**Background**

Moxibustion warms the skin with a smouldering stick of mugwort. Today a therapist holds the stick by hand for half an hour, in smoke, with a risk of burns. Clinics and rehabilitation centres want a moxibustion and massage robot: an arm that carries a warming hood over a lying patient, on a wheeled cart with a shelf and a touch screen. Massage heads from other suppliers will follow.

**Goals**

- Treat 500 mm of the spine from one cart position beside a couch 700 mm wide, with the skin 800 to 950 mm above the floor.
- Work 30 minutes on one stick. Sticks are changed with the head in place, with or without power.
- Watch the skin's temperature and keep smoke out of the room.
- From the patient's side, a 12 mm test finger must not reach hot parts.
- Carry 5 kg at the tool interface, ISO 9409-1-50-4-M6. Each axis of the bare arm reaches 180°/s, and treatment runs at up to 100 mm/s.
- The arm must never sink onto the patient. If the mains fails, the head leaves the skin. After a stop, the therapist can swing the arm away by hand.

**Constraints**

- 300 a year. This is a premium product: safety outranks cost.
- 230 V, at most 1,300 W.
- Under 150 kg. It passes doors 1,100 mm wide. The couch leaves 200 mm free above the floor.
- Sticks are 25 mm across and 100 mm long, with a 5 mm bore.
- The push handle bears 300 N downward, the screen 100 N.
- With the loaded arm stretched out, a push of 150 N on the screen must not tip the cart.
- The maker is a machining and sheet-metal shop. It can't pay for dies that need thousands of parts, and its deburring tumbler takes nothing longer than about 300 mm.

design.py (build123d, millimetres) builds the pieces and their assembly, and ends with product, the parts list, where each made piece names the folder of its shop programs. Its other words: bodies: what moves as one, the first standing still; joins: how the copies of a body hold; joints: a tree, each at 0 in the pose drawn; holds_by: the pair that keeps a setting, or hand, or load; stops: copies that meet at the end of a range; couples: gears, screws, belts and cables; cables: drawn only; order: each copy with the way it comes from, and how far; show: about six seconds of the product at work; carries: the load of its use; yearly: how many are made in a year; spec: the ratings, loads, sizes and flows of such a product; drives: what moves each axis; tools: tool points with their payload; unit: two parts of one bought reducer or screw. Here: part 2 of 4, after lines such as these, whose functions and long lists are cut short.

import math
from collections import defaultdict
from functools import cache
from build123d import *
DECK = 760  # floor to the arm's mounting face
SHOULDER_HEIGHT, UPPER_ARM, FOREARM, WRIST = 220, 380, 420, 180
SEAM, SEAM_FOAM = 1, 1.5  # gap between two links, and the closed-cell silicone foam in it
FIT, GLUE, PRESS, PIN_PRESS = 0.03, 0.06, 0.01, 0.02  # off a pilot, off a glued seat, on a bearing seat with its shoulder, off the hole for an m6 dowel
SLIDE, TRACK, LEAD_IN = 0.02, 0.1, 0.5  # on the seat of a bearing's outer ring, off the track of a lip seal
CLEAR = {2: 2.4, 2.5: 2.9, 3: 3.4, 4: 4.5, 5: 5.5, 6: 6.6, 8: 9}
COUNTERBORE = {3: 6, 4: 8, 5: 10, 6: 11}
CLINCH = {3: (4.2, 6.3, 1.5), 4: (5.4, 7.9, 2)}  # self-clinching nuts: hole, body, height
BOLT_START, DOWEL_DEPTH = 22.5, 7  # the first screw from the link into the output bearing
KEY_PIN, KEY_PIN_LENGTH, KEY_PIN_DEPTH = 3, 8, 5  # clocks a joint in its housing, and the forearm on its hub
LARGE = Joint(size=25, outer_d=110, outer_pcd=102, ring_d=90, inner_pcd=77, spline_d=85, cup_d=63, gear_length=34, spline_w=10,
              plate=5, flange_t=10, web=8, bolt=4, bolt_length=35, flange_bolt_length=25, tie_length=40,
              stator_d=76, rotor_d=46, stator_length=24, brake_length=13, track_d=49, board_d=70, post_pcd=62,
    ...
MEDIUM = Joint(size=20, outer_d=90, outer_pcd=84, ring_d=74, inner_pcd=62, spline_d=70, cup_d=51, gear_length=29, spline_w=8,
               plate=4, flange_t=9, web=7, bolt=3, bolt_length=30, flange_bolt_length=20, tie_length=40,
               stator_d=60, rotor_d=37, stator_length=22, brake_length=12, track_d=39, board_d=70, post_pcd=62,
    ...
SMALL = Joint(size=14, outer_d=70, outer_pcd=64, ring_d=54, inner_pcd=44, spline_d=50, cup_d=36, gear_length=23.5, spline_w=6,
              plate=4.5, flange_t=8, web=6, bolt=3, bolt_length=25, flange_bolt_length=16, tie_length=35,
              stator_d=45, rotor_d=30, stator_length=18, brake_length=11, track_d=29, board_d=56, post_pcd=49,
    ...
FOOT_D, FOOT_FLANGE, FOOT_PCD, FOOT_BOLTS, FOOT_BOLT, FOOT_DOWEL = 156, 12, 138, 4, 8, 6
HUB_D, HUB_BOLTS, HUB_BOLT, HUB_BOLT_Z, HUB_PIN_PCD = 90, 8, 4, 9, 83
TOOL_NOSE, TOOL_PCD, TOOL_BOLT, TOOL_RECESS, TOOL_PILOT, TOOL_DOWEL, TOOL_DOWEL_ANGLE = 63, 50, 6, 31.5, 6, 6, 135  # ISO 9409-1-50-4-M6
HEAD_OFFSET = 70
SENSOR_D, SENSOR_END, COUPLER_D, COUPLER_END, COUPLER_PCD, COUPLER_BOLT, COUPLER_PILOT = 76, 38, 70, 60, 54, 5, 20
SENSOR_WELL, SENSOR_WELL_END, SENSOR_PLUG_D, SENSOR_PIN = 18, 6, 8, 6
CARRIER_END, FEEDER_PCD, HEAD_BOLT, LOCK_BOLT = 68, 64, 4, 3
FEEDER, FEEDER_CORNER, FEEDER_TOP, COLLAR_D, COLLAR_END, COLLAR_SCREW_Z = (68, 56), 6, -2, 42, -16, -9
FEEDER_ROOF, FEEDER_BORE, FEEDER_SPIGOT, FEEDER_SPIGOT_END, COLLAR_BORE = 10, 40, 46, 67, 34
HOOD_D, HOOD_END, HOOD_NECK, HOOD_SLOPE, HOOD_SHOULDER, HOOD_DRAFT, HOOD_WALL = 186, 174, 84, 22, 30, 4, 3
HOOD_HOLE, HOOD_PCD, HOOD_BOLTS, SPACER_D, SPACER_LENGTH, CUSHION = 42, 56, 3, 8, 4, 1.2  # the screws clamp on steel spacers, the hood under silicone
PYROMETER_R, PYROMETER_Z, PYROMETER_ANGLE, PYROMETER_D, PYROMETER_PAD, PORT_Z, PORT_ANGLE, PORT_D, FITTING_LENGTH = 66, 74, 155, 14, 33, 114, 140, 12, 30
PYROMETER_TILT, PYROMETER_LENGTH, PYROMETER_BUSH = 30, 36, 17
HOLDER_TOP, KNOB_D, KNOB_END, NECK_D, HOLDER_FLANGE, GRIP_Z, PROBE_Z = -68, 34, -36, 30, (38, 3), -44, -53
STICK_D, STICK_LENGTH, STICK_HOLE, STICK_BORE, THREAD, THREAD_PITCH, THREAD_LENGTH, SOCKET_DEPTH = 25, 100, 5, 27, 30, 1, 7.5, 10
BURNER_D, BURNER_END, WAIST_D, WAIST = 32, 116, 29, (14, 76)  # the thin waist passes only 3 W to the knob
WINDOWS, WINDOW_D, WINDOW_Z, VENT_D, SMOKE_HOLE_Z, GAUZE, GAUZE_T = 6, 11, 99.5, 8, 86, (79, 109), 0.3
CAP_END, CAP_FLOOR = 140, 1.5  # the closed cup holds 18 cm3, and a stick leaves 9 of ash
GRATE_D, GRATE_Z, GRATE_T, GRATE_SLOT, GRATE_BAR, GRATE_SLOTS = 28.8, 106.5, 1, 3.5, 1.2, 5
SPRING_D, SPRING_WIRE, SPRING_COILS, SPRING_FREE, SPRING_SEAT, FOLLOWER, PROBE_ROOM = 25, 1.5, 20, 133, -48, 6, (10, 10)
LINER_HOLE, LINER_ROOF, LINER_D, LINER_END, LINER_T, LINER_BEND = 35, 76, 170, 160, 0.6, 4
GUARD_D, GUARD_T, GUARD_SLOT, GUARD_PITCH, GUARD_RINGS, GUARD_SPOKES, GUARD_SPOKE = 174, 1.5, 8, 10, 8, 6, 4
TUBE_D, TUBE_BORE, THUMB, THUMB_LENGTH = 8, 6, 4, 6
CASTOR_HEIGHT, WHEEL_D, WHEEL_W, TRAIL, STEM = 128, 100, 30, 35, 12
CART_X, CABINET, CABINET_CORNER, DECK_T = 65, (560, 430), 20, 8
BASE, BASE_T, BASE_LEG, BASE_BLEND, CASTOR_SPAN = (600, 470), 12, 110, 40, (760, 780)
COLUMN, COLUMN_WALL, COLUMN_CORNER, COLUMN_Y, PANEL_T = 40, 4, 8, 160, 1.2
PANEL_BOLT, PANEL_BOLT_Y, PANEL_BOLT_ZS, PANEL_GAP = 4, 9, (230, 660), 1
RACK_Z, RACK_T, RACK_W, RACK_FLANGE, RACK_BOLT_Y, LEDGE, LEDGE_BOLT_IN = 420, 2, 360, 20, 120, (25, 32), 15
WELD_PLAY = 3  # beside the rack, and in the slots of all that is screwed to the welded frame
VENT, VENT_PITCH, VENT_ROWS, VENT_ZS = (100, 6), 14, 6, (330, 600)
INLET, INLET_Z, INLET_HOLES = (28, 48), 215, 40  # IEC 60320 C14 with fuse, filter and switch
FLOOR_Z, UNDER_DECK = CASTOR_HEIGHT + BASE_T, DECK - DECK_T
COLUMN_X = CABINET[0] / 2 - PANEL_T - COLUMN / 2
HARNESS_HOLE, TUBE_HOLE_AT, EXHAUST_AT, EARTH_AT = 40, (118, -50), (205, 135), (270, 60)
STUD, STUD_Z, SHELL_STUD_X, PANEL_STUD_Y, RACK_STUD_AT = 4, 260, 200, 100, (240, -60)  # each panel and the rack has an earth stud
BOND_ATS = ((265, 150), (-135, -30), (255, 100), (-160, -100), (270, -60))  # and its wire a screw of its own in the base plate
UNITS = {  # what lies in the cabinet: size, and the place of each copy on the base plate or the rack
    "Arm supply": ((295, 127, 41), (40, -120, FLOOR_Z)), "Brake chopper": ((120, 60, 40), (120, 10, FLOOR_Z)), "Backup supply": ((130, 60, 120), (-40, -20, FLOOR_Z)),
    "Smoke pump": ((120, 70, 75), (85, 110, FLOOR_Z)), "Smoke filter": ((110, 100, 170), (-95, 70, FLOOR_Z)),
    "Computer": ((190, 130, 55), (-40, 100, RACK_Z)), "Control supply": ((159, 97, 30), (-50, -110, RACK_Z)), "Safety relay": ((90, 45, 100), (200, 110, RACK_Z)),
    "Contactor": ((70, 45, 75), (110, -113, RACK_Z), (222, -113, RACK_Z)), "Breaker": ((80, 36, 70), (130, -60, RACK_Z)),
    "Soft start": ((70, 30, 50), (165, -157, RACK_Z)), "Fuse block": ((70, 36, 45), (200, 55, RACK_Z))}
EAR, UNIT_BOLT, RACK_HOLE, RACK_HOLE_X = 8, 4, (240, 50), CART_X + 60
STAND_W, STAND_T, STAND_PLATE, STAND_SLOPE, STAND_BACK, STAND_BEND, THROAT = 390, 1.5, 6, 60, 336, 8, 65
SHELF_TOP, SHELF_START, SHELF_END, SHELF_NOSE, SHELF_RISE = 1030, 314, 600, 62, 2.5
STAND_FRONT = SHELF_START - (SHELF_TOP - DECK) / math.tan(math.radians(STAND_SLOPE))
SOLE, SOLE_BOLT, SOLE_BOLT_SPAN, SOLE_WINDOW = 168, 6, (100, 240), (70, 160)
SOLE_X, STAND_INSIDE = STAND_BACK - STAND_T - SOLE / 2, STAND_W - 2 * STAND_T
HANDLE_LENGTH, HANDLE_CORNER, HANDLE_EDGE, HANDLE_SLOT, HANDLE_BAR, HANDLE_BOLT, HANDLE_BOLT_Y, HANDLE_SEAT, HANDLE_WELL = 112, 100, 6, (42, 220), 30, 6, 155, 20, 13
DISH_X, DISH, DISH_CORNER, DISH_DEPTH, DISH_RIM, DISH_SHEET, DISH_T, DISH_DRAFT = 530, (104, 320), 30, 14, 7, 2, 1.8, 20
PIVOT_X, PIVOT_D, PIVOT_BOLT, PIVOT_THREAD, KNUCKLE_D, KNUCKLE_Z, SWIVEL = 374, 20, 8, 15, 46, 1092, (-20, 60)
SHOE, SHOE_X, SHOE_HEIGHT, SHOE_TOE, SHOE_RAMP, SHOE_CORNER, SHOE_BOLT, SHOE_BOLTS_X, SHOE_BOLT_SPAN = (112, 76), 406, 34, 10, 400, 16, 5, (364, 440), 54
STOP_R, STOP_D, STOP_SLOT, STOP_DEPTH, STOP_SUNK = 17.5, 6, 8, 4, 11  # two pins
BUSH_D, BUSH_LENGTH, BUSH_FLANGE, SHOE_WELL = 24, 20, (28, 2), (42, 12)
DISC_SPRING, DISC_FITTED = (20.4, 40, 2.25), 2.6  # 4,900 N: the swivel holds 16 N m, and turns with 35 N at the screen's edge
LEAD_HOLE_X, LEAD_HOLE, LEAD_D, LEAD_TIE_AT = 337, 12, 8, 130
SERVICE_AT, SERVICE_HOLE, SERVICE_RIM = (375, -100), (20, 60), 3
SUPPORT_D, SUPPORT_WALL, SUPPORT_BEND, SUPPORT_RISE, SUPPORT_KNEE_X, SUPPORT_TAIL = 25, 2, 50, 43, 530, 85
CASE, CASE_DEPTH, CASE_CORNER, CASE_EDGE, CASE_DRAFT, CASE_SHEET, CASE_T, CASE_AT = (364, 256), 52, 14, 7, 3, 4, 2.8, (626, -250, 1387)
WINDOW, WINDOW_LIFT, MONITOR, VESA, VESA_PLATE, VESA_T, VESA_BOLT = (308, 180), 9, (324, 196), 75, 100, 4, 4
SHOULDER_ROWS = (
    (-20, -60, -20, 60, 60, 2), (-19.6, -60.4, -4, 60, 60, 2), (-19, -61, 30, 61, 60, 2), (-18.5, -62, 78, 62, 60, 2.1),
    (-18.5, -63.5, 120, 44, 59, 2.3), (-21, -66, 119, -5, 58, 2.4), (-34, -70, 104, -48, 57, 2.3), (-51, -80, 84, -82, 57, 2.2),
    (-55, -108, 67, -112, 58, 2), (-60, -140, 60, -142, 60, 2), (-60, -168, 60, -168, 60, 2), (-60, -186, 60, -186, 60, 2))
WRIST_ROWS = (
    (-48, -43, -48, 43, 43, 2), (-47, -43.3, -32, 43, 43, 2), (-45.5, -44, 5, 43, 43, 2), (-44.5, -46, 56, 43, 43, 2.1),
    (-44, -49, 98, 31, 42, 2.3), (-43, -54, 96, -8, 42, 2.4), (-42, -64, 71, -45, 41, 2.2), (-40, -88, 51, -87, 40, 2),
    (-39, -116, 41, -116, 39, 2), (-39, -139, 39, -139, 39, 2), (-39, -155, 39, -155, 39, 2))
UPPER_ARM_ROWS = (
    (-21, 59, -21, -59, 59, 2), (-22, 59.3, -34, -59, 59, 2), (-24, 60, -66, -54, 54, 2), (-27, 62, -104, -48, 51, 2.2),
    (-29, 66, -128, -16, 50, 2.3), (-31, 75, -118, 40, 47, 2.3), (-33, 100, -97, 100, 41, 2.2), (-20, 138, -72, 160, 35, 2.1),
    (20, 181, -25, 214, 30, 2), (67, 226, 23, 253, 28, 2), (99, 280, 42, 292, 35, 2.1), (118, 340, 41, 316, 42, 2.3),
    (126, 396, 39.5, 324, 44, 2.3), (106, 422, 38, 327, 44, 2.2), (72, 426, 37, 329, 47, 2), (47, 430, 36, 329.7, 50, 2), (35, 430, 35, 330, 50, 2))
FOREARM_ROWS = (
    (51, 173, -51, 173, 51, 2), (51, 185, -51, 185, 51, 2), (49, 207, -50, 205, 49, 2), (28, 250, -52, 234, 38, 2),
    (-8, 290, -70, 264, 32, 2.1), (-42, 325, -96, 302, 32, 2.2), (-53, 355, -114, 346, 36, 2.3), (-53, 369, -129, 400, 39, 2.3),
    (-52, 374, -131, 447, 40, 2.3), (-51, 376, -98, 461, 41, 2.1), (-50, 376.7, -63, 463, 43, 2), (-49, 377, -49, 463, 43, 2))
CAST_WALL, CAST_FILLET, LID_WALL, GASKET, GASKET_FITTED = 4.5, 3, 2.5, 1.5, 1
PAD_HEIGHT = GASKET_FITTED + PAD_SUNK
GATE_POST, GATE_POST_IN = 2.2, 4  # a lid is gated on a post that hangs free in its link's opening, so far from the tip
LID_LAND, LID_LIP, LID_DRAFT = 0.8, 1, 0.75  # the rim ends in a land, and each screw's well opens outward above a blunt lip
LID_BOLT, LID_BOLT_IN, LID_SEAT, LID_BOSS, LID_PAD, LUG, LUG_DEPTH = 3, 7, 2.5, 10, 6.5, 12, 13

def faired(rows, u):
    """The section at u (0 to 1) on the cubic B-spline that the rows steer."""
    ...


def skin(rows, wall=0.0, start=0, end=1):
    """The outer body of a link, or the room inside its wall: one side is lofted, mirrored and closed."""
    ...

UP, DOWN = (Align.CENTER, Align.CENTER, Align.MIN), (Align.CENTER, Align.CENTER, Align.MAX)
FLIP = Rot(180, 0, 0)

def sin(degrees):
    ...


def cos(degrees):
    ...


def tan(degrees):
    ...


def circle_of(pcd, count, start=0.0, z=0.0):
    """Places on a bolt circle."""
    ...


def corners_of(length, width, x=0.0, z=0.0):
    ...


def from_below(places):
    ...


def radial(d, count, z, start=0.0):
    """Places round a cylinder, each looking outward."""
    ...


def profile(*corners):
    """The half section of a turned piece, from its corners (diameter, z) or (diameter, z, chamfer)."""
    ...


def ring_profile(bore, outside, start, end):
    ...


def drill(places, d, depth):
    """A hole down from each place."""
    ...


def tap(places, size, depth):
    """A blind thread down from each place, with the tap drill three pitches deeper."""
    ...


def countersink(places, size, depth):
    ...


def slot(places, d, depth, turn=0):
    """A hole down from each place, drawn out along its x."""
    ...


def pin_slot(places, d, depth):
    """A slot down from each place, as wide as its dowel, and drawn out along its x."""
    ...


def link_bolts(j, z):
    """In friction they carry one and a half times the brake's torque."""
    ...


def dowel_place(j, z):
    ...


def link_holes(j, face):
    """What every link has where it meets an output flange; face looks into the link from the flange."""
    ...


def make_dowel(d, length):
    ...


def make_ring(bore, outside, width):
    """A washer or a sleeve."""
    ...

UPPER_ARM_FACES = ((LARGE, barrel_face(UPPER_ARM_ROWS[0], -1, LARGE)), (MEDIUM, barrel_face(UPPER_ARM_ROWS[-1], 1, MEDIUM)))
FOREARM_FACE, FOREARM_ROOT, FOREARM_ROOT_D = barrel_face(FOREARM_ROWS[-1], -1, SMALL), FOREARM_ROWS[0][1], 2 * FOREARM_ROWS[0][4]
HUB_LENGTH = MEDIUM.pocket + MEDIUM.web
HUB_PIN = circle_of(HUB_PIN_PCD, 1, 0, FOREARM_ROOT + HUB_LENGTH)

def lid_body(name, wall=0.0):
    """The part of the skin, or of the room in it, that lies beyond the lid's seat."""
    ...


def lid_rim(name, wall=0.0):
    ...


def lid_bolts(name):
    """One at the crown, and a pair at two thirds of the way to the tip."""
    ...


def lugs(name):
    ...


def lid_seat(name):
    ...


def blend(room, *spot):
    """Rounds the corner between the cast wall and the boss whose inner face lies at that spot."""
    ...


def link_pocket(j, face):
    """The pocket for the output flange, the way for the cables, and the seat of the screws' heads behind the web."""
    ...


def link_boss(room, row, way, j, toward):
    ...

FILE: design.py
@cache
def upper_arm_room():
    with BuildPart() as room:
        add(skin(UPPER_ARM_ROWS, CAST_WALL))
        link_boss(room, UPPER_ARM_ROWS[0], -1, LARGE, 1)
        link_boss(room, UPPER_ARM_ROWS[-1], 1, MEDIUM, -1)
        lugs("Upper arm root")
        lugs("Upper arm top")
    return room.part


@cache
def make_upper_arm():
    with BuildPart() as arm:
        add(skin(UPPER_ARM_ROWS))
        add(upper_arm_room(), mode=Mode.SUBTRACT)
        lid_seat("Upper arm root")
        lid_seat("Upper arm top")
        for j, face in UPPER_ARM_FACES:
            link_pocket(j, face)
    return arm.part


@cache
def forearm_room():
    with BuildPart() as room:
        add(skin(FOREARM_ROWS, CAST_WALL))
        link_boss(room, FOREARM_ROWS[-1], -1, SMALL, -1)
        with Locations((0, 0, FOREARM_ROOT - 5)):
            Cylinder(FOREARM_ROOT_D, HUB_LENGTH + 11, align=UP, mode=Mode.SUBTRACT)
        blend(room, 0, 0, FOREARM_ROOT + HUB_LENGTH + 6)
        lugs("Forearm")
    return room.part


def hub_bolts(d):
    return radial(d, HUB_BOLTS, FOREARM_ROOT + HUB_BOLT_Z, BOLT_START)


@cache
def make_forearm():
    stop = FOREARM_ROOT + HUB_LENGTH
    with BuildPart() as arm:
        add(skin(FOREARM_ROWS))
        add(forearm_room(), mode=Mode.SUBTRACT)
        lid_seat("Forearm")
        link_pocket(SMALL, FOREARM_FACE)
        revolve(profile((0, FOREARM_ROOT - 1), (HUB_D + 3, FOREARM_ROOT - 1), (HUB_D, FOREARM_ROOT + LEAD_IN), (HUB_D, stop),
                        (HUB_D - 12, stop), (HUB_D - 12, stop + 7), (0, stop + 7)), Axis.Z, mode=Mode.SUBTRACT)
        countersink(hub_bolts(FOREARM_ROOT_D - 0.6), HUB_BOLT, 8)
        drill(from_below(HUB_PIN), KEY_PIN, KEY_PIN_DEPTH - 1)
    return arm.part


@cache
def lid_room(name):
    """The hollow of a lid, round its three bosses."""
    with BuildPart() as room:
        add(lid_body(name, LID_WALL))
        with Locations(*[place * Pos(0, 0, -1) for place in lid_bolts(name)]):
            Cone(LID_BOSS / 2, LID_BOSS / 2 + 70 * tan(1), 70, align=UP, mode=Mode.SUBTRACT)
    return room.part


@cache
def lid_outside(name):
    """The lid's dome on its upright land."""
    with BuildPart() as outside:
        add(lid_body(name))
        split(bisect_by=Plane.XY.offset(LID_LAND), keep=Keep.TOP)
        extrude(outside.faces().filter_by(GeomType.PLANE).sort_by(Axis.Z)[0], LID_LAND, dir=(0, 0, -1))
    return outside.part


def height_at(body, spot):
    """The top of a body over a spot."""
    return max(hit.Z for face in body.faces() for hit, _ in face.find_intersection_points(Axis(spot, (0, 0, 1))))


@cache
def lid_pins(name):
    """The counterbored holes of a lid. Where the wall beside a well has thinned to its lip, the well opens outward."""
    hole, well, pins = CLEAR[LID_BOLT], COUNTERBORE[LID_BOLT] + 0.4, []
    for place in lid_bolts(name):
        out = (lid_rim(name).outer_wire().closest_points(place.position)[0] - place.position).normalized()
        lip = round(height_at(lid_body(name), place.position + out * (well / 2 + LID_LIP)), 1)
        mouth = well + 2 * (lip - LID_SEAT) * tan(LID_DRAFT)
        with BuildPart() as pin:
            revolve(profile((0, -1), (hole, -1), (hole, LID_SEAT), (well, LID_SEAT), (mouth, lip), (0, lip)), Axis.Z)
            with BuildSketch(Plane.XY.offset(lip)):
                with Locations((LID_BOLT_IN / 2, 0)):
                    SlotCenterToCenter(LID_BOLT_IN, mouth)
            extrude(amount=60, taper=-LID_DRAFT)
        pins.append(Plane(place.position, out, (0, 0, 1)) * pin.part)
    return pins


def lid_pads(name):
    """They reach through the gasket: the screws clamp on them, and the foam keeps two thirds of its height."""
    return [place * Pos(0, 0, -PAD_HEIGHT) * make_ring(CLEAR[LID_BOLT], LID_PAD, PAD_HEIGHT) for place in lid_bolts(name)]


def lid_gate(name):
    return Pos(round(lid_rim(name, CAST_WALL).bounding_box().max.X - GATE_POST_IN), 0, -PAD_HEIGHT)


def gate_post(name):
    """From the gate up into the wall."""
    length = PAD_HEIGHT + height_at(lid_body(name, LID_WALL), lid_gate(name).position) + 0.6 * LID_WALL
    with BuildPart() as post:
        with Locations(lid_gate(name)):
            Cone(GATE_POST / 2, GATE_POST / 2 + length * tan(LID_DRAFT), length, align=UP)
    return post.part


@cache
def make_lid(name):
    with BuildPart() as lid:
        add(lid_outside(name))
        add(lid_room(name), mode=Mode.SUBTRACT)
        add(lid_pins(name), mode=Mode.SUBTRACT)
        add(lid_pads(name))
        add(gate_post(name))
    return lid.part


@cache
def make_gasket(name):
    with BuildPart() as gasket:
        with BuildSketch():
            add(lid_rim(name))
            add(lid_rim(name, CAST_WALL), mode=Mode.SUBTRACT)
            with Locations(*lid_bolts(name)):
                Circle(LID_BOSS / 2)
                Circle(LID_PAD / 2 + 0.2, mode=Mode.SUBTRACT)
        extrude(amount=GASKET, dir=(0, 0, 1))
    return gasket.part


FOOT_TOP = SHOULDER_HEIGHT + SHOULDER_ROWS[-1][1] - SEAM
FOOT_FACE = Pos(0, 0, FOOT_TOP - LARGE.pocket) * FLIP
FOOT_BOLT_PLACES, FOOT_DOWEL_PLACES = circle_of(FOOT_PCD, FOOT_BOLTS, 45), circle_of(FOOT_PCD, 2, 90)


@cache
def make_foot():
    j, neck = LARGE, 2 * SHOULDER_ROWS[-1][4]
    floor = FOOT_TOP - j.pocket
    with BuildPart() as foot:
        revolve(profile(
            (j.ring_d, FOOT_TOP, LEAD_IN), (neck, FOOT_TOP, LEAD_IN), (neck, FOOT_FLANGE, 2), (FOOT_D, FOOT_FLANGE, 1.5), (FOOT_D, 0, LEAD_IN), (j.ring_d + 14, 0, LEAD_IN),
            (j.ring_d + 14, floor - j.web), (j.collar_d + 4, floor - j.web, LEAD_IN), (j.collar_d + 4, floor), (j.ring_d, floor)), Axis.Z)
        link_holes(j, FOOT_FACE)
        drill(from_below(FOOT_BOLT_PLACES), FOOT_BOLT, FOOT_FLANGE)
        drill(from_below(FOOT_DOWEL_PLACES[:1]), FOOT_DOWEL, FOOT_FLANGE)
        pin_slot(from_below(FOOT_DOWEL_PLACES[1:]), FOOT_DOWEL, FOOT_FLANGE)
    return foot.part


HUB_FACE = Pos(0, 0, FOREARM_ROOT + MEDIUM.pocket)


@cache
def make_forearm_hub():
    j, floor, end = MEDIUM, FOREARM_ROOT + MEDIUM.pocket, FOREARM_ROOT + HUB_LENGTH
    with BuildPart() as hub:
        revolve(profile((j.ring_d, FOREARM_ROOT, LEAD_IN), (HUB_D - FIT, FOREARM_ROOT, 0.3), (HUB_D - FIT, end, 1), (j.collar_d + 4, end, LEAD_IN),
                        (j.collar_d + 4, floor), (j.ring_d, floor)), Axis.Z)
        link_holes(j, HUB_FACE)
        drill(hub_bolts(HUB_D), HUB_BOLT, 9)
        drill(HUB_PIN, KEY_PIN - PIN_PRESS, KEY_PIN_DEPTH)
    return hub.part


TOOL_BACK = -WRIST_ROWS[-1][1] + SEAM - WRIST
TOOL_FACE = Pos(0, 0, TOOL_BACK + SMALL.pocket)


@cache
def make_tool_flange():
    """Its face, at z = 0, is ISO 9409-1-50-4-M6."""
    j, neck, floor = SMALL, 2 * WRIST_ROWS[-1][4], TOOL_BACK + SMALL.pocket
    with BuildPart() as flange:
        revolve(profile((j.ring_d, TOOL_BACK, LEAD_IN), (neck, TOOL_BACK, LEAD_IN), (neck, -TOOL_PILOT, 2), (TOOL_NOSE - FIT, -TOOL_PILOT), (TOOL_NOSE - FIT, 0, LEAD_IN),
                        (TOOL_RECESS, 0, LEAD_IN), (TOOL_RECESS, -TOOL_PILOT), (j.collar_d + 4, -TOOL_PILOT), (j.collar_d + 4, floor), (j.ring_d, floor)), Axis.Z)
        drill(link_bolts(j, 0), CLEAR[j.bolt], -floor)
        drill(link_bolts(j, 0), COUNTERBORE[j.bolt], -floor - j.web)
        pin_slot(dowel_place(j, floor + j.web), j.bolt, j.web)
        tap(circle_of(TOOL_PCD, 4), TOOL_BOLT, 7)
        drill(circle_of(TOOL_PCD, 1, TOOL_DOWEL_ANGLE), TOOL_DOWEL, 7)
    return flange.part


TIES_AT = {"Upper arm tie": (UPPER_ARM_ROWS, 0.49, 0), "Forearm tie": (FOREARM_ROWS, 0.36, 2)}  # link, place along it, the side that the tube runs on


def tie_eye(name):
    """Where the smoke tube runs through a cable tie."""
    rows, u, side = TIES_AT[name]
    row = faired(rows, u)
    near, far = Vector(row[side], 0, row[side + 1]), Vector(row[2 - side], 0, row[3 - side])
    out = (near - far).normalized()
    return Plane(near + out * (TUBE_D / 2 + 1.9), out, Vector(0, 1, 0).cross(out) * (side - 1))


@cache
def make_cable_tie(name):
    rows, u, _ = TIES_AT[name]
    with BuildPart() as tie:
        add(skin(rows, -1.5, u - 0.003, u + 0.003))
        with Locations(tie_eye(name).location):
            Cylinder(TUBE_D / 2 + 1.4, 4)
            Cylinder(TUBE_D / 2 + 0.1, 6, mode=Mode.SUBTRACT)
        add(skin(rows, -0.2, u - 0.006, u + 0.006), mode=Mode.SUBTRACT)
    return tie.part


# ---------------------------------------------------------------- head
HEAD_AXIS = Pos(0, HEAD_OFFSET, 0)
HOOD_ROOF, LINER_TOP = CARRIER_END + HOOD_WALL, CARRIER_END + SPACER_LENGTH
SENSOR_WEB, SOCKET_Z = 7, 20
SENSOR_SOCKETS = [radial(SENSOR_D + 16, 1, SOCKET_Z, angle)[0] for angle in (0, 165)]
PYROMETER = circle_of(2 * PYROMETER_R, 1, PYROMETER_ANGLE, PYROMETER_Z)[0] * Rot(0, -PYROMETER_TILT, 0)
PROBE = radial(KNOB_D, 1, PROBE_Z)[0]
LOCK_SCREW = radial(FEEDER[1], 1, (COUPLER_END + CARRIER_END) / 2, 90)
STICK_TOP, CATCH_D = GRATE_Z - STICK_LENGTH, COLLAR_BORE - 3


def coupler_bolts(z):
    return circle_of(COUPLER_PCD, 4, 45, z)


def feeder_bolts(z):
    return circle_of(FEEDER_PCD, 4, 45, z)


def hood_bolts(z):
    return circle_of(HOOD_PCD, HOOD_BOLTS, 30, z)


@cache
def make_force_sensor():
    """It comes with its locating pin. The trunk's last lead plugs into the well in its spigot."""
    spigot, socket = 1 - TOOL_PILOT, SENSOR_WELL_END + SENSOR_PIN
    with BuildPart() as sensor:
        revolve(profile((0, socket), (SENSOR_PIN, socket), (SENSOR_PIN, SENSOR_WELL_END, 0.3), (SENSOR_WELL, SENSOR_WELL_END), (SENSOR_WELL, spigot), (TOOL_RECESS - FIT, spigot, LEAD_IN),
                        (TOOL_RECESS - FIT, 0), (SENSOR_D, 0, 1), (SENSOR_D, 26), (SENSOR_D - 3, 26), (SENSOR_D - 3, 28), (SENSOR_D, 28), (SENSOR_D, SENSOR_END, 1),
                        (COUPLER_PILOT, SENSOR_END), (COUPLER_PILOT, SENSOR_END - 4), (0, SENSOR_END - 4)), Axis.Z)
        with Locations(*SENSOR_SOCKETS):
            Cylinder(5, 10, align=DOWN)
        drill(circle_of(TOOL_PCD, 4, 0, SENSOR_END), CLEAR[TOOL_BOLT], SENSOR_END)
        drill(circle_of(TOOL_PCD, 4, 0, SENSOR_END), COUNTERBORE[TOOL_BOLT], SENSOR_END - SENSOR_WEB - 3)
        with Locations(*circle_of(TOOL_PCD, 1, TOOL_DOWEL_ANGLE)):
            add(make_dowel(TOOL_DOWEL - SLIDE, 12).translate((0, 0, spigot)))
        drill(coupler_bolts(SENSOR_END), COUPLER_BOLT, 12)
    return sensor.part


@cache
def make_sensor_plug():
    """Thin enough to pass the wrist's cable sleeve."""
    with BuildPart() as plug:
        revolve(profile((0, SENSOR_PIN), (SENSOR_PIN, SENSOR_PIN, 0.3), (SENSOR_PIN, 0), (SENSOR_PLUG_D, 0), (SENSOR_PLUG_D, -12, 1), (0, -12)), Axis.Z)
    return plug.part


@cache
def make_coupler():
    pilot = COUPLER_PILOT - FIT
    with BuildPart() as coupler:
        revolve(profile((12, SENSOR_END - 3), (pilot, SENSOR_END - 3, LEAD_IN), (pilot, SENSOR_END), (COUPLER_D, SENSOR_END, 1), (COUPLER_D, COUPLER_END, 1),
                        (pilot, COUPLER_END), (pilot, COUPLER_END + 3, LEAD_IN), (12, COUPLER_END + 3)), Axis.Z)
        drill(coupler_bolts(COUPLER_END), CLEAR[COUPLER_BOLT], COUPLER_END - SENSOR_END)
    return coupler.part


@cache
def make_carrier():
    thickness = CARRIER_END - COUPLER_END
    with BuildPart() as carrier:
        with BuildSketch(Plane.XY.offset(COUPLER_END)):
            Circle(FEEDER[0] / 2)
            Rectangle(FEEDER[0], HEAD_OFFSET, align=(Align.CENTER, Align.MIN))
            with Locations(HEAD_AXIS):
                RectangleRounded(*FEEDER, FEEDER_CORNER)
        extrude(amount=thickness)
        top = Pos(0, 0, CARRIER_END)
        drill([top], COUPLER_PILOT, thickness)
        drill([HEAD_AXIS * top], FEEDER_SPIGOT, thickness)
        chamfer(carrier.faces().sort_by(Axis.Z)[0].inner_wires().edges(), LEAD_IN)
        countersink([HEAD_AXIS * place for place in feeder_bolts(CARRIER_END)], HEAD_BOLT, thickness)
        drill([HEAD_AXIS * place for place in hood_bolts(CARRIER_END)], HEAD_BOLT, thickness)
        drill([HEAD_AXIS * place for place in LOCK_SCREW], LOCK_BOLT, 6)
        countersink(coupler_bolts(CARRIER_END), COUPLER_BOLT, thickness)
    return carrier.part


@cache
def make_feeder():
    roof = FEEDER_TOP + FEEDER_ROOF
    with BuildPart() as feeder:
        with BuildSketch(Plane.XY.offset(FEEDER_TOP)):
            RectangleRounded(*FEEDER, FEEDER_CORNER)
        extrude(amount=COUPLER_END - FEEDER_TOP)
        revolve(ring_profile(0, COLLAR_D, COLLAR_END, FEEDER_TOP), Axis.Z)
        revolve(ring_profile(0, FEEDER_SPIGOT - FIT, COUPLER_END, FEEDER_SPIGOT_END), Axis.Z)
        revolve(profile((0, COLLAR_END), (COLLAR_BORE + 2 * LEAD_IN, COLLAR_END), (COLLAR_BORE, COLLAR_END + LEAD_IN), (COLLAR_BORE, roof), (FEEDER_BORE, roof),
                        (FEEDER_BORE, FEEDER_SPIGOT_END), (0, FEEDER_SPIGOT_END)), Axis.Z, mode=Mode.SUBTRACT)
        tap(feeder_bolts(COUPLER_END), HEAD_BOLT, 10)
        drill(LOCK_SCREW, CLEAR[LOCK_BOLT], 9)
        drill(radial(COLLAR_D, 1, COLLAR_SCREW_Z, 180), THUMB, 5)
    return feeder.part


@cache
def make_stick_holder():
    """The collar's thumb screw catches in its groove."""
    (flange, thickness), (room, depth), guide, groove = HOLDER_FLANGE, PROBE_ROOM, COLLAR_BORE - 0.1, THUMB / 2 + 0.25
    with BuildPart() as holder:
        revolve(profile(
            (0, HOLDER_TOP), (KNOB_D, HOLDER_TOP), (KNOB_D, KNOB_END), (NECK_D, KNOB_END + 6), (NECK_D, COLLAR_END - thickness), (flange, COLLAR_END - thickness), (flange, COLLAR_END),
            (guide, COLLAR_END), (guide, COLLAR_SCREW_Z - groove), (CATCH_D, COLLAR_SCREW_Z - groove), (CATCH_D, COLLAR_SCREW_Z + groove), (guide, COLLAR_SCREW_Z + groove),
            (guide, 0, LEAD_IN), (THREAD, 0), (THREAD, THREAD_LENGTH, LEAD_IN), (STICK_BORE, THREAD_LENGTH, LEAD_IN), (STICK_BORE, SPRING_SEAT), (room, SPRING_SEAT),
            (room, SPRING_SEAT - depth), (0, SPRING_SEAT - depth)), Axis.Z)
        fillet(holder.edges().group_by(Axis.Z)[0], 12)
        drill(radial(KNOB_D, 1, GRIP_Z, 180), THUMB, 5)
        drill([PROBE], THUMB, KNOB_D / 2)
    return holder.part


@cache
def make_follower():
    """Its spigot sticks in the spring's end coil, and its pin centres the stick."""
    spigot = SPRING_D - 2 * SPRING_WIRE
    with BuildPart() as follower:
        revolve(profile((0, 6), (STICK_HOLE - 0.1, 6, 1), (STICK_HOLE - 0.1, 0), (STICK_BORE - 0.6, 0, 1), (STICK_BORE - 0.6, -FOLLOWER, 0.5), (spigot, -FOLLOWER), (spigot, -FOLLOWER - 4, 1), (0, -FOLLOWER - 4)), Axis.Z)
    return follower.part


def bell(wall, past=0.0):
    """The outside of the hood, or the room inside it: a drafted bell that slopes up to its neck, and the pad of the thermometer."""
    top, neck, rim = CARRIER_END + wall, HOOD_NECK / 2 - wall * tan(HOOD_SLOPE / 2), HOOD_D / 2 - wall
    knee = (rim - (HOOD_END - top + neck * tan(HOOD_SLOPE)) * tan(HOOD_DRAFT)) / (1 - tan(HOOD_SLOPE) * tan(HOOD_DRAFT))
    with BuildPart() as pad:
        with BuildSketch(Plane.XY.offset(COUPLER_END)):
            with Locations(*circle_of(2 * PYROMETER_R - 4, 1, PYROMETER_ANGLE)):
                Circle(PYROMETER_PAD / 2 - wall)
        extrude(amount=36, taper=-HOOD_DRAFT)
        split(bisect_by=Plane(PYROMETER * Pos(0, 0, wall)), keep=Keep.TOP)
    with BuildPart() as body:
        revolve(profile((0, top), (2 * neck, top), (2 * knee, top + (knee - neck) * tan(HOOD_SLOPE)), (2 * (rim + past * tan(HOOD_DRAFT)), HOOD_END + past), (0, HOOD_END + past)), Axis.Z)
        fillet(body.edges().filter_by(GeomType.CIRCLE).sort_by(Axis.Z)[1], HOOD_SHOULDER - wall)
        add(pad.part)
    return body.part


def hood_holes():
    places = [(Pos(0, 0, CARRIER_END), HOOD_HOLE), *((place, SPACER_D + 0.5) for place in hood_bolts(CARRIER_END))]
    return [Solid.make_cylinder(d / 2, HOOD_WALL + 2, Plane(place * Pos(0, 0, -1))) for place, d in places]


PORT = Rot(0, 0, PORT_ANGLE) * Pos(HOOD_D / 2 - (HOOD_END - PORT_Z) * tan(HOOD_DRAFT), 0, PORT_Z) * Rot(0, 90 + HOOD_DRAFT, 0)


@cache
def make_hood():
    with BuildPart() as hood:
        add(bell(0))
        add(bell(HOOD_WALL, 1), mode=Mode.SUBTRACT)
        add(hood_holes(), mode=Mode.SUBTRACT)
        drill([PORT * Pos(0, 0, 1)], PORT_D, HOOD_WALL + 3)
        drill([PYROMETER * FLIP], PYROMETER_BUSH, HOOD_WALL)
    return hood.part


@cache
def make_tube_fitting():
    """Its collet grips the smoke tube."""
    end, bore = FITTING_LENGTH, TUBE_BORE + 0.5
    with BuildPart() as fitting:
        revolve(profile((bore, -10), (PORT_D, -10, 0.5), (PORT_D, 0), (16, 0), (16, 3), (11, 3), (11, end - 10), (15, end - 10, 1), (15, end - 3, 1), (11, end - 3), (11, end - 1.5),
                        (14, end - 1.5), (14, end), (TUBE_D, end), (TUBE_D, end - 16), (bore, end - 16)), Axis.Z)
    return fitting.part


@cache
def make_pyrometer_bush():
    seat = PYROMETER_BUSH + 0.04
    with BuildPart() as bush:
        revolve(profile((PYROMETER_D, 0), (seat, 0, 0.3), (seat, HOOD_WALL), (seat + 3, HOOD_WALL), (seat + 3, HOOD_WALL + 3), (PYROMETER_D, HOOD_WALL + 3)), Axis.Z)
    return bush.part


def bent_section(points, thickness, radius):
    """A sheet that lies to the left of the points and is bent at each, with that inner radius."""
    near = [Vector(p) for p in points]
    ways = [(b - a).normalized() for a, b in zip(near, near[1:])]
    left = [Vector(-way.Y, way.X) for way in ways]
    far = [near[0] + left[0] * thickness, *(p + (a + b) * (thickness / (1 + a.dot(b))) for p, a, b in zip(near[1:], left, left[1:])), near[-1] + left[-1] * thickness]
    face = Face(Wire.make_polygon(near + far[::-1]))
    for k in range(1, len(near) - 1):
        inner, outer = (far[k], near[k]) if ways[k - 1].cross(ways[k]).Z > 0 else (near[k], far[k])
        for corner, r in ((inner, radius), (outer, radius + thickness)):
            face = face.fillet_2d(r, [face.vertices().sort_by_distance(corner)[0]])
    return face


LINER_LINE = ((LINER_HOLE / 2, LINER_TOP), (LINER_ROOF / 2, LINER_TOP), (LINER_D / 2, LINER_END))
LINER_LEAN = math.degrees(math.atan2(LINER_D - LINER_ROOF, 2 * (LINER_END - LINER_TOP)))
LINER_VENTS = [place * Rot(0, LINER_LEAN, 0) for place in radial(LINER_ROOF + 24 * tan(LINER_LEAN), WINDOWS, LINER_TOP + 12, PORT_ANGLE)]
LINER_EYE, GUARD_Z = PYROMETER * Pos(0, 0, PYROMETER_LENGTH - 14) * FLIP, LINER_END + LINER_T * sin(LINER_LEAN)


@cache
def make_liner():
    """Reflects the burner's heat onto the skin. Its rim is sealed to the hood, so all that the pump draws passes its vents."""
    with BuildPart() as liner:
        revolve(Plane.XZ * bent_section(LINER_LINE, LINER_T, LINER_BEND), Axis.Z)
        drill(hood_bolts(LINER_TOP + 1), CLEAR[HEAD_BOLT], 1)
        drill([place * Pos(0, 0, 1) for place in LINER_VENTS], VENT_D, 3)
        drill([LINER_EYE], PYROMETER_D + 1, 14)
    return liner.part


@cache
def make_guard():
    """Keeps skin and fingers 20 from the ash cup, and would catch cup, grate or stick. The hood's screws are driven through its slots."""
    with BuildPart() as guard:
        with BuildSketch():
            Circle(GUARD_D / 2)
            for ring in range(GUARD_RINGS):
                radius, count = GUARD_SLOT + ring * GUARD_PITCH, GUARD_SPOKES if ring else HOOD_BOLTS
                half = 180 / count - math.degrees((GUARD_SLOT + GUARD_SPOKE) / 2 / radius)
                with PolarLocations(0, count, 30):
                    SlotArc(Edge.make_circle(radius, start_angle=-half, end_angle=half), GUARD_SLOT, mode=Mode.SUBTRACT)
        extrude(amount=GUARD_T)
    return guard.part


@cache
def make_guard_seal():
    """Drawn 0.3 into the hood's wall, which it presses on."""
    lip, outside = GUARD_D - 3, HOOD_D - 2 * HOOD_WALL - 2 * (HOOD_END - GUARD_Z) * tan(HOOD_DRAFT) + 0.6
    with BuildPart() as seal:
        revolve(profile((lip, -1), (outside, -1, 0.5), (outside, GUARD_T + 1, 0.5), (lip, GUARD_T + 1), (lip, GUARD_T), (GUARD_D, GUARD_T), (GUARD_D, 0), (lip, 0)), Axis.Z)
    return seal.part


BURNER_WINDOWS, SMOKE_HOLES = radial(BURNER_D, WINDOWS, WINDOW_Z), radial(BURNER_D, WINDOWS, SMOKE_HOLE_Z, 180 / WINDOWS)


def burner_socket(end, way):
    """The corners of a tapped end, from its mouth inward."""
    core, thread = THREAD - THREAD_PITCH, end + way * (THREAD_LENGTH + 0.5)
    return [(THREAD + 0.2, end), (THREAD + 0.2, end + 2 * way), (THREAD, end + 2 * way), (THREAD, thread), (core, thread), (core, end + way * SOCKET_DEPTH), (STICK_BORE, end + way * SOCKET_DEPTH, 0.7)]


def burner_tube():
    with BuildPart() as tube:
        revolve(profile(*burner_socket(0, 1), *burner_socket(BURNER_END, -1)[::-1], (BURNER_D, BURNER_END), (BURNER_D, WAIST[1]), (WAIST_D, WAIST[1] - 4),
                        (WAIST_D, WAIST[0] + 4), (BURNER_D, WAIST[0]), (BURNER_D, 0)), Axis.Z)
    return tube.part


@cache
def make_burner():
    """The ember glows behind its side windows, and draws its air through them. It is loaded at its cool end."""
    with BuildPart() as burner:
        add(burner_tube())
        drill(BURNER_WINDOWS, WINDOW_D, 6)
        drill(SMOKE_HOLES, VENT_D, 6)
    return burner.part


@cache
def make_burner_cap():
    """The ash cup. It screws into the burner, and its rim carries the grate."""
    rim, thread, floor = GRATE_Z + GRATE_T, BURNER_END - THREAD_LENGTH, CAP_END - CAP_FLOOR
    with BuildPart() as cap:
        revolve(profile((STICK_BORE, rim), (GRATE_D, rim), (GRATE_D, thread), (THREAD, thread + LEAD_IN), (THREAD, BURNER_END), (BURNER_D, BURNER_END), (BURNER_D, CAP_END, 1.5),
                        (0, CAP_END), (0, floor), (STICK_BORE, floor)), Axis.Z)
    return cap.part


@cache
def make_grate():
    """The ember rests on it, and the ash falls through."""
    with BuildPart() as grate:
        with BuildSketch():
            Circle(GRATE_D / 2)
            for place in GridLocations(1, GRATE_SLOT + GRATE_BAR, 1, GRATE_SLOTS).local_locations:
                chord = 2 * math.sqrt((STICK_D / 2 - GRATE_SLOT / 2) ** 2 - place.position.Y ** 2)
                with Locations(place):
                    SlotCenterToCenter(math.floor(chord), GRATE_SLOT, mode=Mode.SUBTRACT)
        extrude(amount=GRATE_T)
    return grate.part


def make_feed_spring():
    return make_ring(SPRING_D - 2 * SPRING_WIRE, SPRING_D, STICK_TOP - FOLLOWER - SPRING_SEAT)


@cache
def make_pyrometer():
    """It looks past the ash cup and through the guard. The middle of the warmed spot stays in view from the hood's rim to 55 beyond."""
    end, lens = PYROMETER_LENGTH, PYROMETER_D - 4
    with BuildPart() as sensor:
        revolve(profile((0, -9), (22, -9, 1.5), (22, 0), (PYROMETER_D, 0), (PYROMETER_D, end), (lens, end), (lens, end - 1), (0, end - 1)), Axis.Z)
    return sensor.part


@cache
def make_probe():
    """Its tip looks down the spring at the follower, and so measures what is left of the stick. Its lead unplugs."""
    with BuildPart() as probe:
        with BuildSketch():
            RegularPolygon(3.5, 6, major_radius=False)
        extrude(amount=3)
        revolve(profile((0, -KNOB_D / 2 - 1), (3, -KNOB_D / 2 - 1), (3, -8), (THUMB, -8, 0.4), (THUMB, 3), (5, 3), (5, 8), (0, 8)), Axis.Z)
    return probe.part


@cache
def make_panel_nut(bore, across, height):
    with BuildPart() as nut:
        with BuildSketch():
            RegularPolygon(across / 2, 6, major_radius=False)
            Circle(bore / 2, mode=Mode.SUBTRACT)
        extrude(amount=height)
    return nut.part


# ---------------------------------------------------------------- cart
CASTOR_PLACES = corners_of(*CASTOR_SPAN, CART_X)
COLUMN_PLACES = [Pos(CART_X, 0, 0) * Rot(0, 0, turn) * Pos(COLUMN_X, side * COLUMN_Y, 0) for turn in (0, 180) for side in (-1, 1)]
LEDGE_TOP, LEDGE_X = RACK_Z - RACK_T, COLUMN_X - COLUMN / 2
LEDGE_BOLT_Z, RACK_LENGTH = LEDGE_TOP - 20, 2 * (LEDGE_X - WELD_PLAY)
PANEL_ZS = (FLOOR_Z + PANEL_GAP, UNDER_DECK - PANEL_GAP)
EARTH_PLACES = [Pos(*at, FLOOR_Z) for at in (EARTH_AT, *BOND_ATS)]  # paint is masked off round each earth screw and stud
SHELL_STUD, PANEL_STUD = Pos(SHELL_STUD_X, CABINET[1] / 2, STUD_Z) * Rot(90, 0, 0), Pos(CABINET[0] / 2, PANEL_STUD_Y, STUD_Z) * Rot(0, -90, 0)
RACK_STUD = Pos(*RACK_STUD_AT, RACK_Z) * FLIP


def unit_bolts(name):
    (length, _, _), *ats = UNITS[name]
    return [Pos(at) * Pos(side * (length / 2 + EAR), 0, 0) for at in ats for side in (-1, 1)]

def unit_threads(z):
    return [place for name in UNITS if UNITS[name][1][2] == z for place in unit_bolts(name)]


@cache
def make_base_plate():
    """Its four legs carry the castors, and reach under the bed."""
    with BuildPart() as plate:
        with BuildSketch(Plane.XY.offset(CASTOR_HEIGHT)) as plan:
            with Locations((CART_X, 0)):
                Rectangle(*BASE)
                for side in (-1, 1):
                    SlotCenterToCenter(math.hypot(*CASTOR_SPAN), BASE_LEG, side * math.degrees(math.atan2(*CASTOR_SPAN[::-1])))
            fillet(plan.vertices().sort_by_distance((CART_X, 0, 0))[:8], BASE_BLEND)
        extrude(amount=BASE_T)
        drill([Pos(*EXHAUST_AT, FLOOR_Z)], PORT_D, BASE_T)
        drill([Pos(0, 0, FLOOR_Z) * place for place in CASTOR_PLACES], STEM, BASE_T)
        drill([*unit_threads(FLOOR_Z), *EARTH_PLACES], UNIT_BOLT, BASE_T)
    return plate.part


@cache
def make_column():
    with BuildPart() as column:
        with BuildSketch(Plane.XY.offset(FLOOR_Z)):
            RectangleRounded(COLUMN, COLUMN, COLUMN_CORNER)
            RectangleRounded(COLUMN - 2 * COLUMN_WALL, COLUMN - 2 * COLUMN_WALL, COLUMN_CORNER - COLUMN_WALL, mode=Mode.SUBTRACT)
        extrude(amount=UNDER_DECK - FLOOR_Z)
        drill(column_threads(), PANEL_BOLT, COLUMN_WALL)
    return column.part


def column_threads():
    return [*(Pos(COLUMN / 2, side * PANEL_BOLT_Y, z) * Rot(0, 90, 0) for side in (-1, 1) for z in PANEL_BOLT_ZS), *radial(COLUMN, 1, LEDGE_BOLT_Z, 180)]


def sole_bolts(z):
    return corners_of(*SOLE_BOLT_SPAN, SOLE_X, z)


@cache
def make_deck():
    top = Pos(0, 0, DECK)
    with BuildPart() as deck:
        with BuildSketch(Plane.XY.offset(UNDER_DECK)):
            with Locations((CART_X, 0)):
                RectangleRounded(*CABINET, CABINET_CORNER + PANEL_T)
            with Locations((0, 0), (SOLE_X, 0)):
                Circle(HARNESS_HOLE / 2, mode=Mode.SUBTRACT)
        extrude(amount=DECK_T)
        drill([top * Pos(*TUBE_HOLE_AT)], PORT_D, DECK_T)
        drill(sole_bolts(DECK), CLEAR[SOLE_BOLT], DECK_T)
        drill([top * place for place in FOOT_BOLT_PLACES], CLEAR[FOOT_BOLT], DECK_T)
        drill([top * place for place in FOOT_DOWEL_PLACES], FOOT_DOWEL - PIN_PRESS, DECK_T)
    return deck.part


def panel_bolts(y):
    """On the cabinet's +x end, about its middle."""
    return [Pos(CABINET[0] / 2, y, z) * Rot(0, 90, 0) for z in PANEL_BOLT_ZS]


SHELL_LINE = [(side * CABINET[0] / 2, y) for side, y in ((1, COLUMN_Y + PANEL_GAP / 2), (1, CABINET[1] / 2), (-1, CABINET[1] / 2), (-1, COLUMN_Y + PANEL_GAP / 2))]
SHELL_BOLTS = [*panel_bolts(COLUMN_Y + PANEL_BOLT_Y), *(Rot(0, 0, 180) * place for place in panel_bolts(-COLUMN_Y - PANEL_BOLT_Y))]
DOOR_BOLTS = [*panel_bolts(COLUMN_Y - PANEL_BOLT_Y), *panel_bolts(PANEL_BOLT_Y - COLUMN_Y)]
INLET_PLACE = Pos(CABINET[0] / 2, 0, INLET_Z) * Rot(0, 90, 0) * Rot(0, 0, 90)


@cache
def make_side_shell():
    with BuildPart() as shell:
        extrude(Pos(0, 0, PANEL_ZS[0]) * bent_section(SHELL_LINE, PANEL_T, CABINET_CORNER), PANEL_ZS[1] - PANEL_ZS[0], dir=(0, 0, 1))
        slot(SHELL_BOLTS, CLEAR[PANEL_BOLT], PANEL_T, 90)
        drill([SHELL_STUD * FLIP], STUD, PANEL_T)
    return shell.part


@cache
def make_end_panel(inlet):
    with BuildPart() as panel:
        with BuildSketch(Plane.YZ.offset(CABINET[0] / 2 - PANEL_T)):
            with Locations((0, sum(PANEL_ZS) / 2)):
                RectangleRounded(2 * COLUMN_Y - PANEL_GAP, PANEL_ZS[1] - PANEL_ZS[0], 2)
            with Locations(*[(0, z) for z in VENT_ZS]), GridLocations(VENT[0] + 20, VENT_PITCH, 2, VENT_ROWS):
                SlotOverall(*VENT, mode=Mode.SUBTRACT)
            if inlet:
                with Locations((0, INLET_Z)):
                    RectangleRounded(*INLET, 1, mode=Mode.SUBTRACT)
                    with GridLocations(INLET_HOLES, 1, 2, 1):
                        Circle(CLEAR[3] / 2, mode=Mode.SUBTRACT)
        extrude(amount=PANEL_T)
        slot(DOOR_BOLTS, CLEAR[PANEL_BOLT], PANEL_T, 90)
        drill([PANEL_STUD * FLIP], STUD, PANEL_T)
    return panel.part


@cache
def make_mains_inlet():
    with BuildPart() as inlet:
        with BuildSketch():
            RectangleRounded(INLET_HOLES + 10, INLET[1] + 6, 4)
        extrude(amount=3)
        with BuildSketch():
            RectangleRounded(INLET[0] - 0.4, INLET[1] - 0.4, 1)
        extrude(amount=-55)
        with Locations((0, 17, 3)):
            Box(19, 11, 3, align=UP)
        with Locations((0, -10, 3)):
            Box(24, 17, 16, align=DOWN, mode=Mode.SUBTRACT)
        with Locations((-7, -12, -13), (7, -12, -13), (0, -8, -13)):
            Box(2, 4, 13, align=UP)
        drill([Pos(side * INLET_HOLES / 2, 0, 3) for side in (-1, 1)], CLEAR[3], 3)
    return inlet.part


LEDGE_LINE = ((LEDGE_X, LEDGE_TOP - LEDGE[1]), (LEDGE_X, LEDGE_TOP), (LEDGE_X - LEDGE[0], LEDGE_TOP))
LEDGE_PLACES = [Pos(CART_X, 0, 0) * Rot(0, 0, turn) for turn in (0, 180)]
LEDGE_BOLTS = [Pos(LEDGE_X - RACK_T, side * COLUMN_Y, LEDGE_BOLT_Z) * Rot(0, -90, 0) for side in (-1, 1)]
LEDGE_NUTS = [Pos(LEDGE_X - LEDGE_BOLT_IN, side * RACK_BOLT_Y, LEDGE_TOP) for side in (-1, 1)]
RACK_LINE = ((-RACK_W / 2, LEDGE_TOP + RACK_FLANGE), (-RACK_W / 2, LEDGE_TOP), (RACK_W / 2, LEDGE_TOP), (RACK_W / 2, LEDGE_TOP + RACK_FLANGE))
RACK_BOLTS, RACK_PLANE = [ledge * place * Pos(0, 0, RACK_T) for ledge in LEDGE_PLACES for place in LEDGE_NUTS], Plane.YZ.offset(CART_X)


@cache
def make_ledge():
    with BuildPart() as ledge:
        extrude(Plane.XZ * bent_section(LEDGE_LINE, RACK_T, RACK_T), RACK_W / 2, both=True)
        slot(LEDGE_BOLTS, CLEAR[PANEL_BOLT], RACK_T, 90)
        drill(LEDGE_NUTS, CLINCH[PANEL_BOLT][0], RACK_T)
    return ledge.part


@cache
def make_rack():
    """Slides onto its ledges from the side."""
    with BuildPart() as rack:
        extrude(RACK_PLANE * bent_section(RACK_LINE, RACK_T, RACK_T), RACK_LENGTH / 2, both=True)
        with BuildSketch(Plane.XY.offset(RACK_Z)):
            with Locations((RACK_HOLE_X, 0)):
                SlotOverall(*RACK_HOLE)
        extrude(amount=-RACK_T, mode=Mode.SUBTRACT)
        drill(unit_threads(RACK_Z), CLINCH[UNIT_BOLT][0], RACK_T)
        drill([RACK_STUD * FLIP], STUD, RACK_T)
        slot(RACK_BOLTS, CLEAR[PANEL_BOLT], RACK_T)
    return rack.part


@cache
def make_edge_strip():
    """Lines the rack's opening, where the cables pass."""
    with BuildPart() as strip:
        for top, height, grow in ((2, 2, 5), (0, RACK_T, 0), (-RACK_T, 1.5, 2.5)):
            with BuildSketch(Plane.XY.offset(top)):
                SlotOverall(RACK_HOLE[0] + grow, RACK_HOLE[1] + grow)
                SlotOverall(RACK_HOLE[0] - 3, RACK_HOLE[1] - 3, mode=Mode.SUBTRACT)
            extrude(amount=-height)
    return strip.part


@cache
def make_unit(name):
    length, width, height = UNITS[name][0]
    with BuildPart() as unit:
        with BuildSketch():
            RectangleRounded(length + 4 * EAR, width, 3)
        extrude(amount=2)
        if name == "Smoke filter":
            Cylinder(width / 2 - 2, height, align=UP)
            fillet(unit.edges().group_by(Axis.Z)[-1], 8)
        elif name == "Smoke pump":
            with Locations((length / 2 - 25, 0, 0)):
                Box(50, width, height, align=UP)
            with Locations((-20, 0, height / 2)):
                Cylinder(26, length - 40, rotation=(0, 90, 0))
        else:
            Box(length, width, height, align=UP)
            with Locations((-10, 0, height)), GridLocations(1, 8, 1, width // 8 - 1):
                Box(length - 40, 3, 4, mode=Mode.SUBTRACT)
        drill([Pos(side * (length / 2 + EAR), 0, 2) for side in (-1, 1)], CLEAR[UNIT_BOLT], 2)
    return unit.part


@cache
def make_castor_stem():
    with BuildPart() as stem:
        revolve(profile((0, FLOOR_Z), (STEM, FLOOR_Z, 1), (STEM, CASTOR_HEIGHT), (44, CASTOR_HEIGHT, 1), (44, CASTOR_HEIGHT - 6), (20, CASTOR_HEIGHT - 6),
                        (20, CASTOR_HEIGHT - 17), (28, CASTOR_HEIGHT - 17), (28, CASTOR_HEIGHT - 20), (0, CASTOR_HEIGHT - 20)), Axis.Z)
    return stem.part


@cache
def make_castor_fork():
    top, under, axle = CASTOR_HEIGHT - 6.05, CASTOR_HEIGHT - 16.95, WHEEL_D / 2
    with BuildPart() as fork:
        with BuildSketch(Plane.XZ):
            with BuildLine():
                Polyline((-24, under), (TRAIL - 14, axle - 12), (TRAIL + 14, axle - 12), (TRAIL + 14, axle + 20), (24, under), close=True)
            make_face()
        extrude(amount=WHEEL_W / 2 + 5, both=True)
        Box(300, WHEEL_W + 0.2, 2 * under, mode=Mode.SUBTRACT)
        revolve(ring_profile(20.1, 64, under, top), Axis.Z)
        with Locations((TRAIL, 0, axle)):
            Cylinder(6, WHEEL_W + 14, rotation=(90, 0, 0))
        with Locations((55, 0, under + 2)):
            Box(54, 28, 4)
    return fork.part


@cache
def make_castor_wheel():
    side = WHEEL_W / 2
    with BuildPart() as wheel:
        revolve(profile((12.1, -side), (26, -side), (30, 4 - side), (76, 4 - side), (80, -side), (WHEEL_D, -side, 4), (WHEEL_D, side, 4), (80, side), (76, side - 4),
                        (30, side - 4), (26, side), (12.1, side)), Axis.Z)
    return wheel.part


# ---------------------------------------------------------------- stand and shelf
SHELF_UNDER = SHELF_TOP - SHELF_NOSE
THROAT_CORNER = (STAND_BACK, SHELF_UNDER - (SHELF_END - STAND_BACK) * tan(SHELF_RISE))
FRONT_LINE = ((SHELF_END, SHELF_TOP), (SHELF_START, SHELF_TOP), (STAND_FRONT + 1 / tan(STAND_SLOPE), DECK + 1))
THROAT_LINE = ((STAND_BACK, DECK), THROAT_CORNER, (SHELF_END, SHELF_UNDER))
HANDLE_BOLTS = [Pos(SHELF_END, side * HANDLE_BOLT_Y, SHELF_TOP - SHELF_NOSE / 2) * Rot(0, 90, 0) for side in (-1, 1)]


def shoe_bolts(z):
    return [Pos(x, side * SHOE_BOLT_SPAN / 2, z) for x in SHOE_BOLTS_X for side in (-1, 1)]


@cache
def make_stand_cheek():
    with BuildPart() as cheek:
        with BuildSketch(Plane.XZ) as side:
            Polygon((STAND_FRONT, DECK), *THROAT_LINE, *FRONT_LINE[:2], align=None)
            fillet(side.vertices().sort_by_distance(THROAT_CORNER)[0], THROAT)
            fillet(side.vertices().sort_by_distance(FRONT_LINE[1])[0], STAND_BEND + STAND_T)
        extrude(amount=STAND_T)
    return cheek.part


@cache
def make_stand_front():
    with BuildPart() as front:
        extrude(Plane.XZ * bent_section(FRONT_LINE, STAND_T, STAND_BEND), STAND_INSIDE / 2, both=True)
        with BuildSketch(Plane.XY.offset(SHELF_TOP)):
            with Locations((DISH_X, 0)):
                RectangleRounded(*DISH, DISH_CORNER)
            with Locations(SERVICE_AT):
                RectangleRounded(*SERVICE_HOLE, 2)
        extrude(amount=-STAND_T, mode=Mode.SUBTRACT)
        drill(shoe_bolts(SHELF_TOP), CLEAR[SHOE_BOLT], STAND_T)
        drill([Pos(LEAD_HOLE_X, 0, SHELF_TOP)], LEAD_HOLE, STAND_T)
    return front.part


@cache
def make_stand_throat():
    with BuildPart() as throat:
        extrude(Plane.XZ * bent_section(THROAT_LINE, STAND_T, THROAT), STAND_INSIDE / 2, both=True)
    return throat.part


@cache
def make_stand_sole():
    with BuildPart() as sole:
        with BuildSketch(Plane.XY.offset(DECK)):
            with Locations((SOLE_X, 0)):
                RectangleRounded(SOLE, STAND_INSIDE, 2)
                RectangleRounded(*SOLE_WINDOW, 20, mode=Mode.SUBTRACT)
        extrude(amount=STAND_PLATE)
        drill(sole_bolts(DECK + STAND_PLATE), SOLE_BOLT, STAND_PLATE)
    return sole.part


@cache
def make_shelf_end():
    with BuildPart() as end:
        with BuildSketch(Plane.YZ.offset(SHELF_END - STAND_PLATE)):
            with Locations((0, SHELF_TOP - SHELF_NOSE / 2)):
                RectangleRounded(STAND_INSIDE, SHELF_NOSE - 2 * STAND_T, 2)
        extrude(amount=STAND_PLATE)
        drill(HANDLE_BOLTS, HANDLE_BOLT, STAND_PLATE)
    return end.part


@cache
def make_shoe_backing():
    with BuildPart() as backing:
        with BuildSketch(Plane.XY.offset(SHELF_TOP - STAND_T)):
            with Locations((SHOE_X, 0)):
                RectangleRounded(SHOE[0], STAND_INSIDE, 2)
            with Locations(SERVICE_AT):
                RectangleRounded(SERVICE_HOLE[0] + 8, SERVICE_HOLE[1] + 8, 4, mode=Mode.SUBTRACT)
        extrude(amount=-STAND_PLATE)
        drill(shoe_bolts(SHELF_TOP - STAND_T), SHOE_BOLT, STAND_PLATE)
    return backing.part


@cache
def make_service_socket():
    """Snaps into the shelf; its flap is shut."""
    width, length = SERVICE_HOLE
    with BuildPart() as socket:
        with BuildSketch():
            RectangleRounded(width + 2 * SERVICE_RIM, length + 2 * SERVICE_RIM, 3)
        extrude(amount=2)
        with BuildSketch():
            RectangleRounded(width - 0.2, length - 0.2, 2)
        extrude(amount=-24)
        with Locations((0, 0, -STAND_T)):
            Box(width + 1, length / 4, 1.5, align=DOWN)
        with BuildSketch(Plane.XY.offset(2)):
            RectangleRounded(width + 2, length + 2, 2)
            RectangleRounded(width, length, 1, mode=Mode.SUBTRACT)
        extrude(amount=-1, mode=Mode.SUBTRACT)
    return socket.part


@cache
def make_handle():
    with BuildPart() as handle:
        with BuildSketch(Plane.XY.offset(SHELF_UNDER)) as plan:
            with Locations((SHELF_END, 0)):
                Rectangle(HANDLE_LENGTH, STAND_W, align=(Align.MIN, Align.CENTER))
            fillet(plan.vertices().group_by(Axis.X)[-1], HANDLE_CORNER)
            with Locations((SHELF_END + HANDLE_LENGTH - HANDLE_BAR - HANDLE_SLOT[0] / 2, 0)):
                SlotOverall(HANDLE_SLOT[1], HANDLE_SLOT[0], rotation=90, mode=Mode.SUBTRACT)
        extrude(amount=SHELF_NOSE)
        rims = handle.edges().group_by(Axis.Z)[0] + handle.edges().group_by(Axis.Z)[-1]
        fillet([edge for edge in rims if edge.center().X > SHELF_END + 1], HANDLE_EDGE)
        drill([place * Pos(0, 0, HANDLE_SEAT) for place in HANDLE_BOLTS], CLEAR[HANDLE_BOLT], HANDLE_SEAT)
        drill([place * Pos(0, 0, HANDLE_LENGTH) for place in HANDLE_BOLTS], HANDLE_WELL, HANDLE_LENGTH - HANDLE_SEAT)
    return handle.part


def dish_form(wall, rim):
    """The form that the dish is drawn over, grown by a wall, on a plate that reaches so far beyond the shelf's opening."""
    less = 4 - wall * tan(45 - DISH_DRAFT / 2)
    with BuildPart() as form:
        with BuildSketch(Plane.XY.offset(wall - 3)):
            RectangleRounded(DISH[0] + 2 * rim, DISH[1] + 2 * rim, DISH_CORNER + rim)
        extrude(amount=3)
        with BuildSketch(Plane.XY.offset(wall)):
            RectangleRounded(DISH[0] - 2 * less, DISH[1] - 2 * less, DISH_CORNER - less)
        extrude(amount=DISH_DEPTH, taper=DISH_DRAFT)
        fillet(form.edges().group_by(Axis.Z)[-1], 5 + wall)
    return form.part


@cache
def make_dish():
    """Upside down, as it is formed."""
    with BuildPart() as dish:
        add(dish_form(DISH_T, DISH_RIM))
        add(dish_form(0, DISH_RIM + 5), mode=Mode.SUBTRACT)
    return dish.part


# ---------------------------------------------------------------- screen and its support
SHOE_TOP, PIVOT_END = SHELF_TOP + SHOE_HEIGHT, SHELF_TOP + SHOE_WELL[1] - DISC_FITTED
KNUCKLE_UNDER, STOP_ANGLES = SHOE_TOP + BUSH_FLANGE[1], (90, 270)
STOP_PLACES = [Pos(PIVOT_X + STOP_R * cos(angle), STOP_R * sin(angle), SHOE_TOP) for angle in STOP_ANGLES]
KNUCKLE_FACE = Plane((PIVOT_X, 0, KNUCKLE_Z), (0, 1, 0), (cos(SUPPORT_RISE), 0, sin(SUPPORT_RISE)))
CASE_PLACE = Pos(CASE_AT) * Rot(90, 0, 0) * Pos(0, 0, -CASE_DEPTH)
VESA_PLATE_Y = CASE_AT[1] + CASE_DEPTH + VESA_T
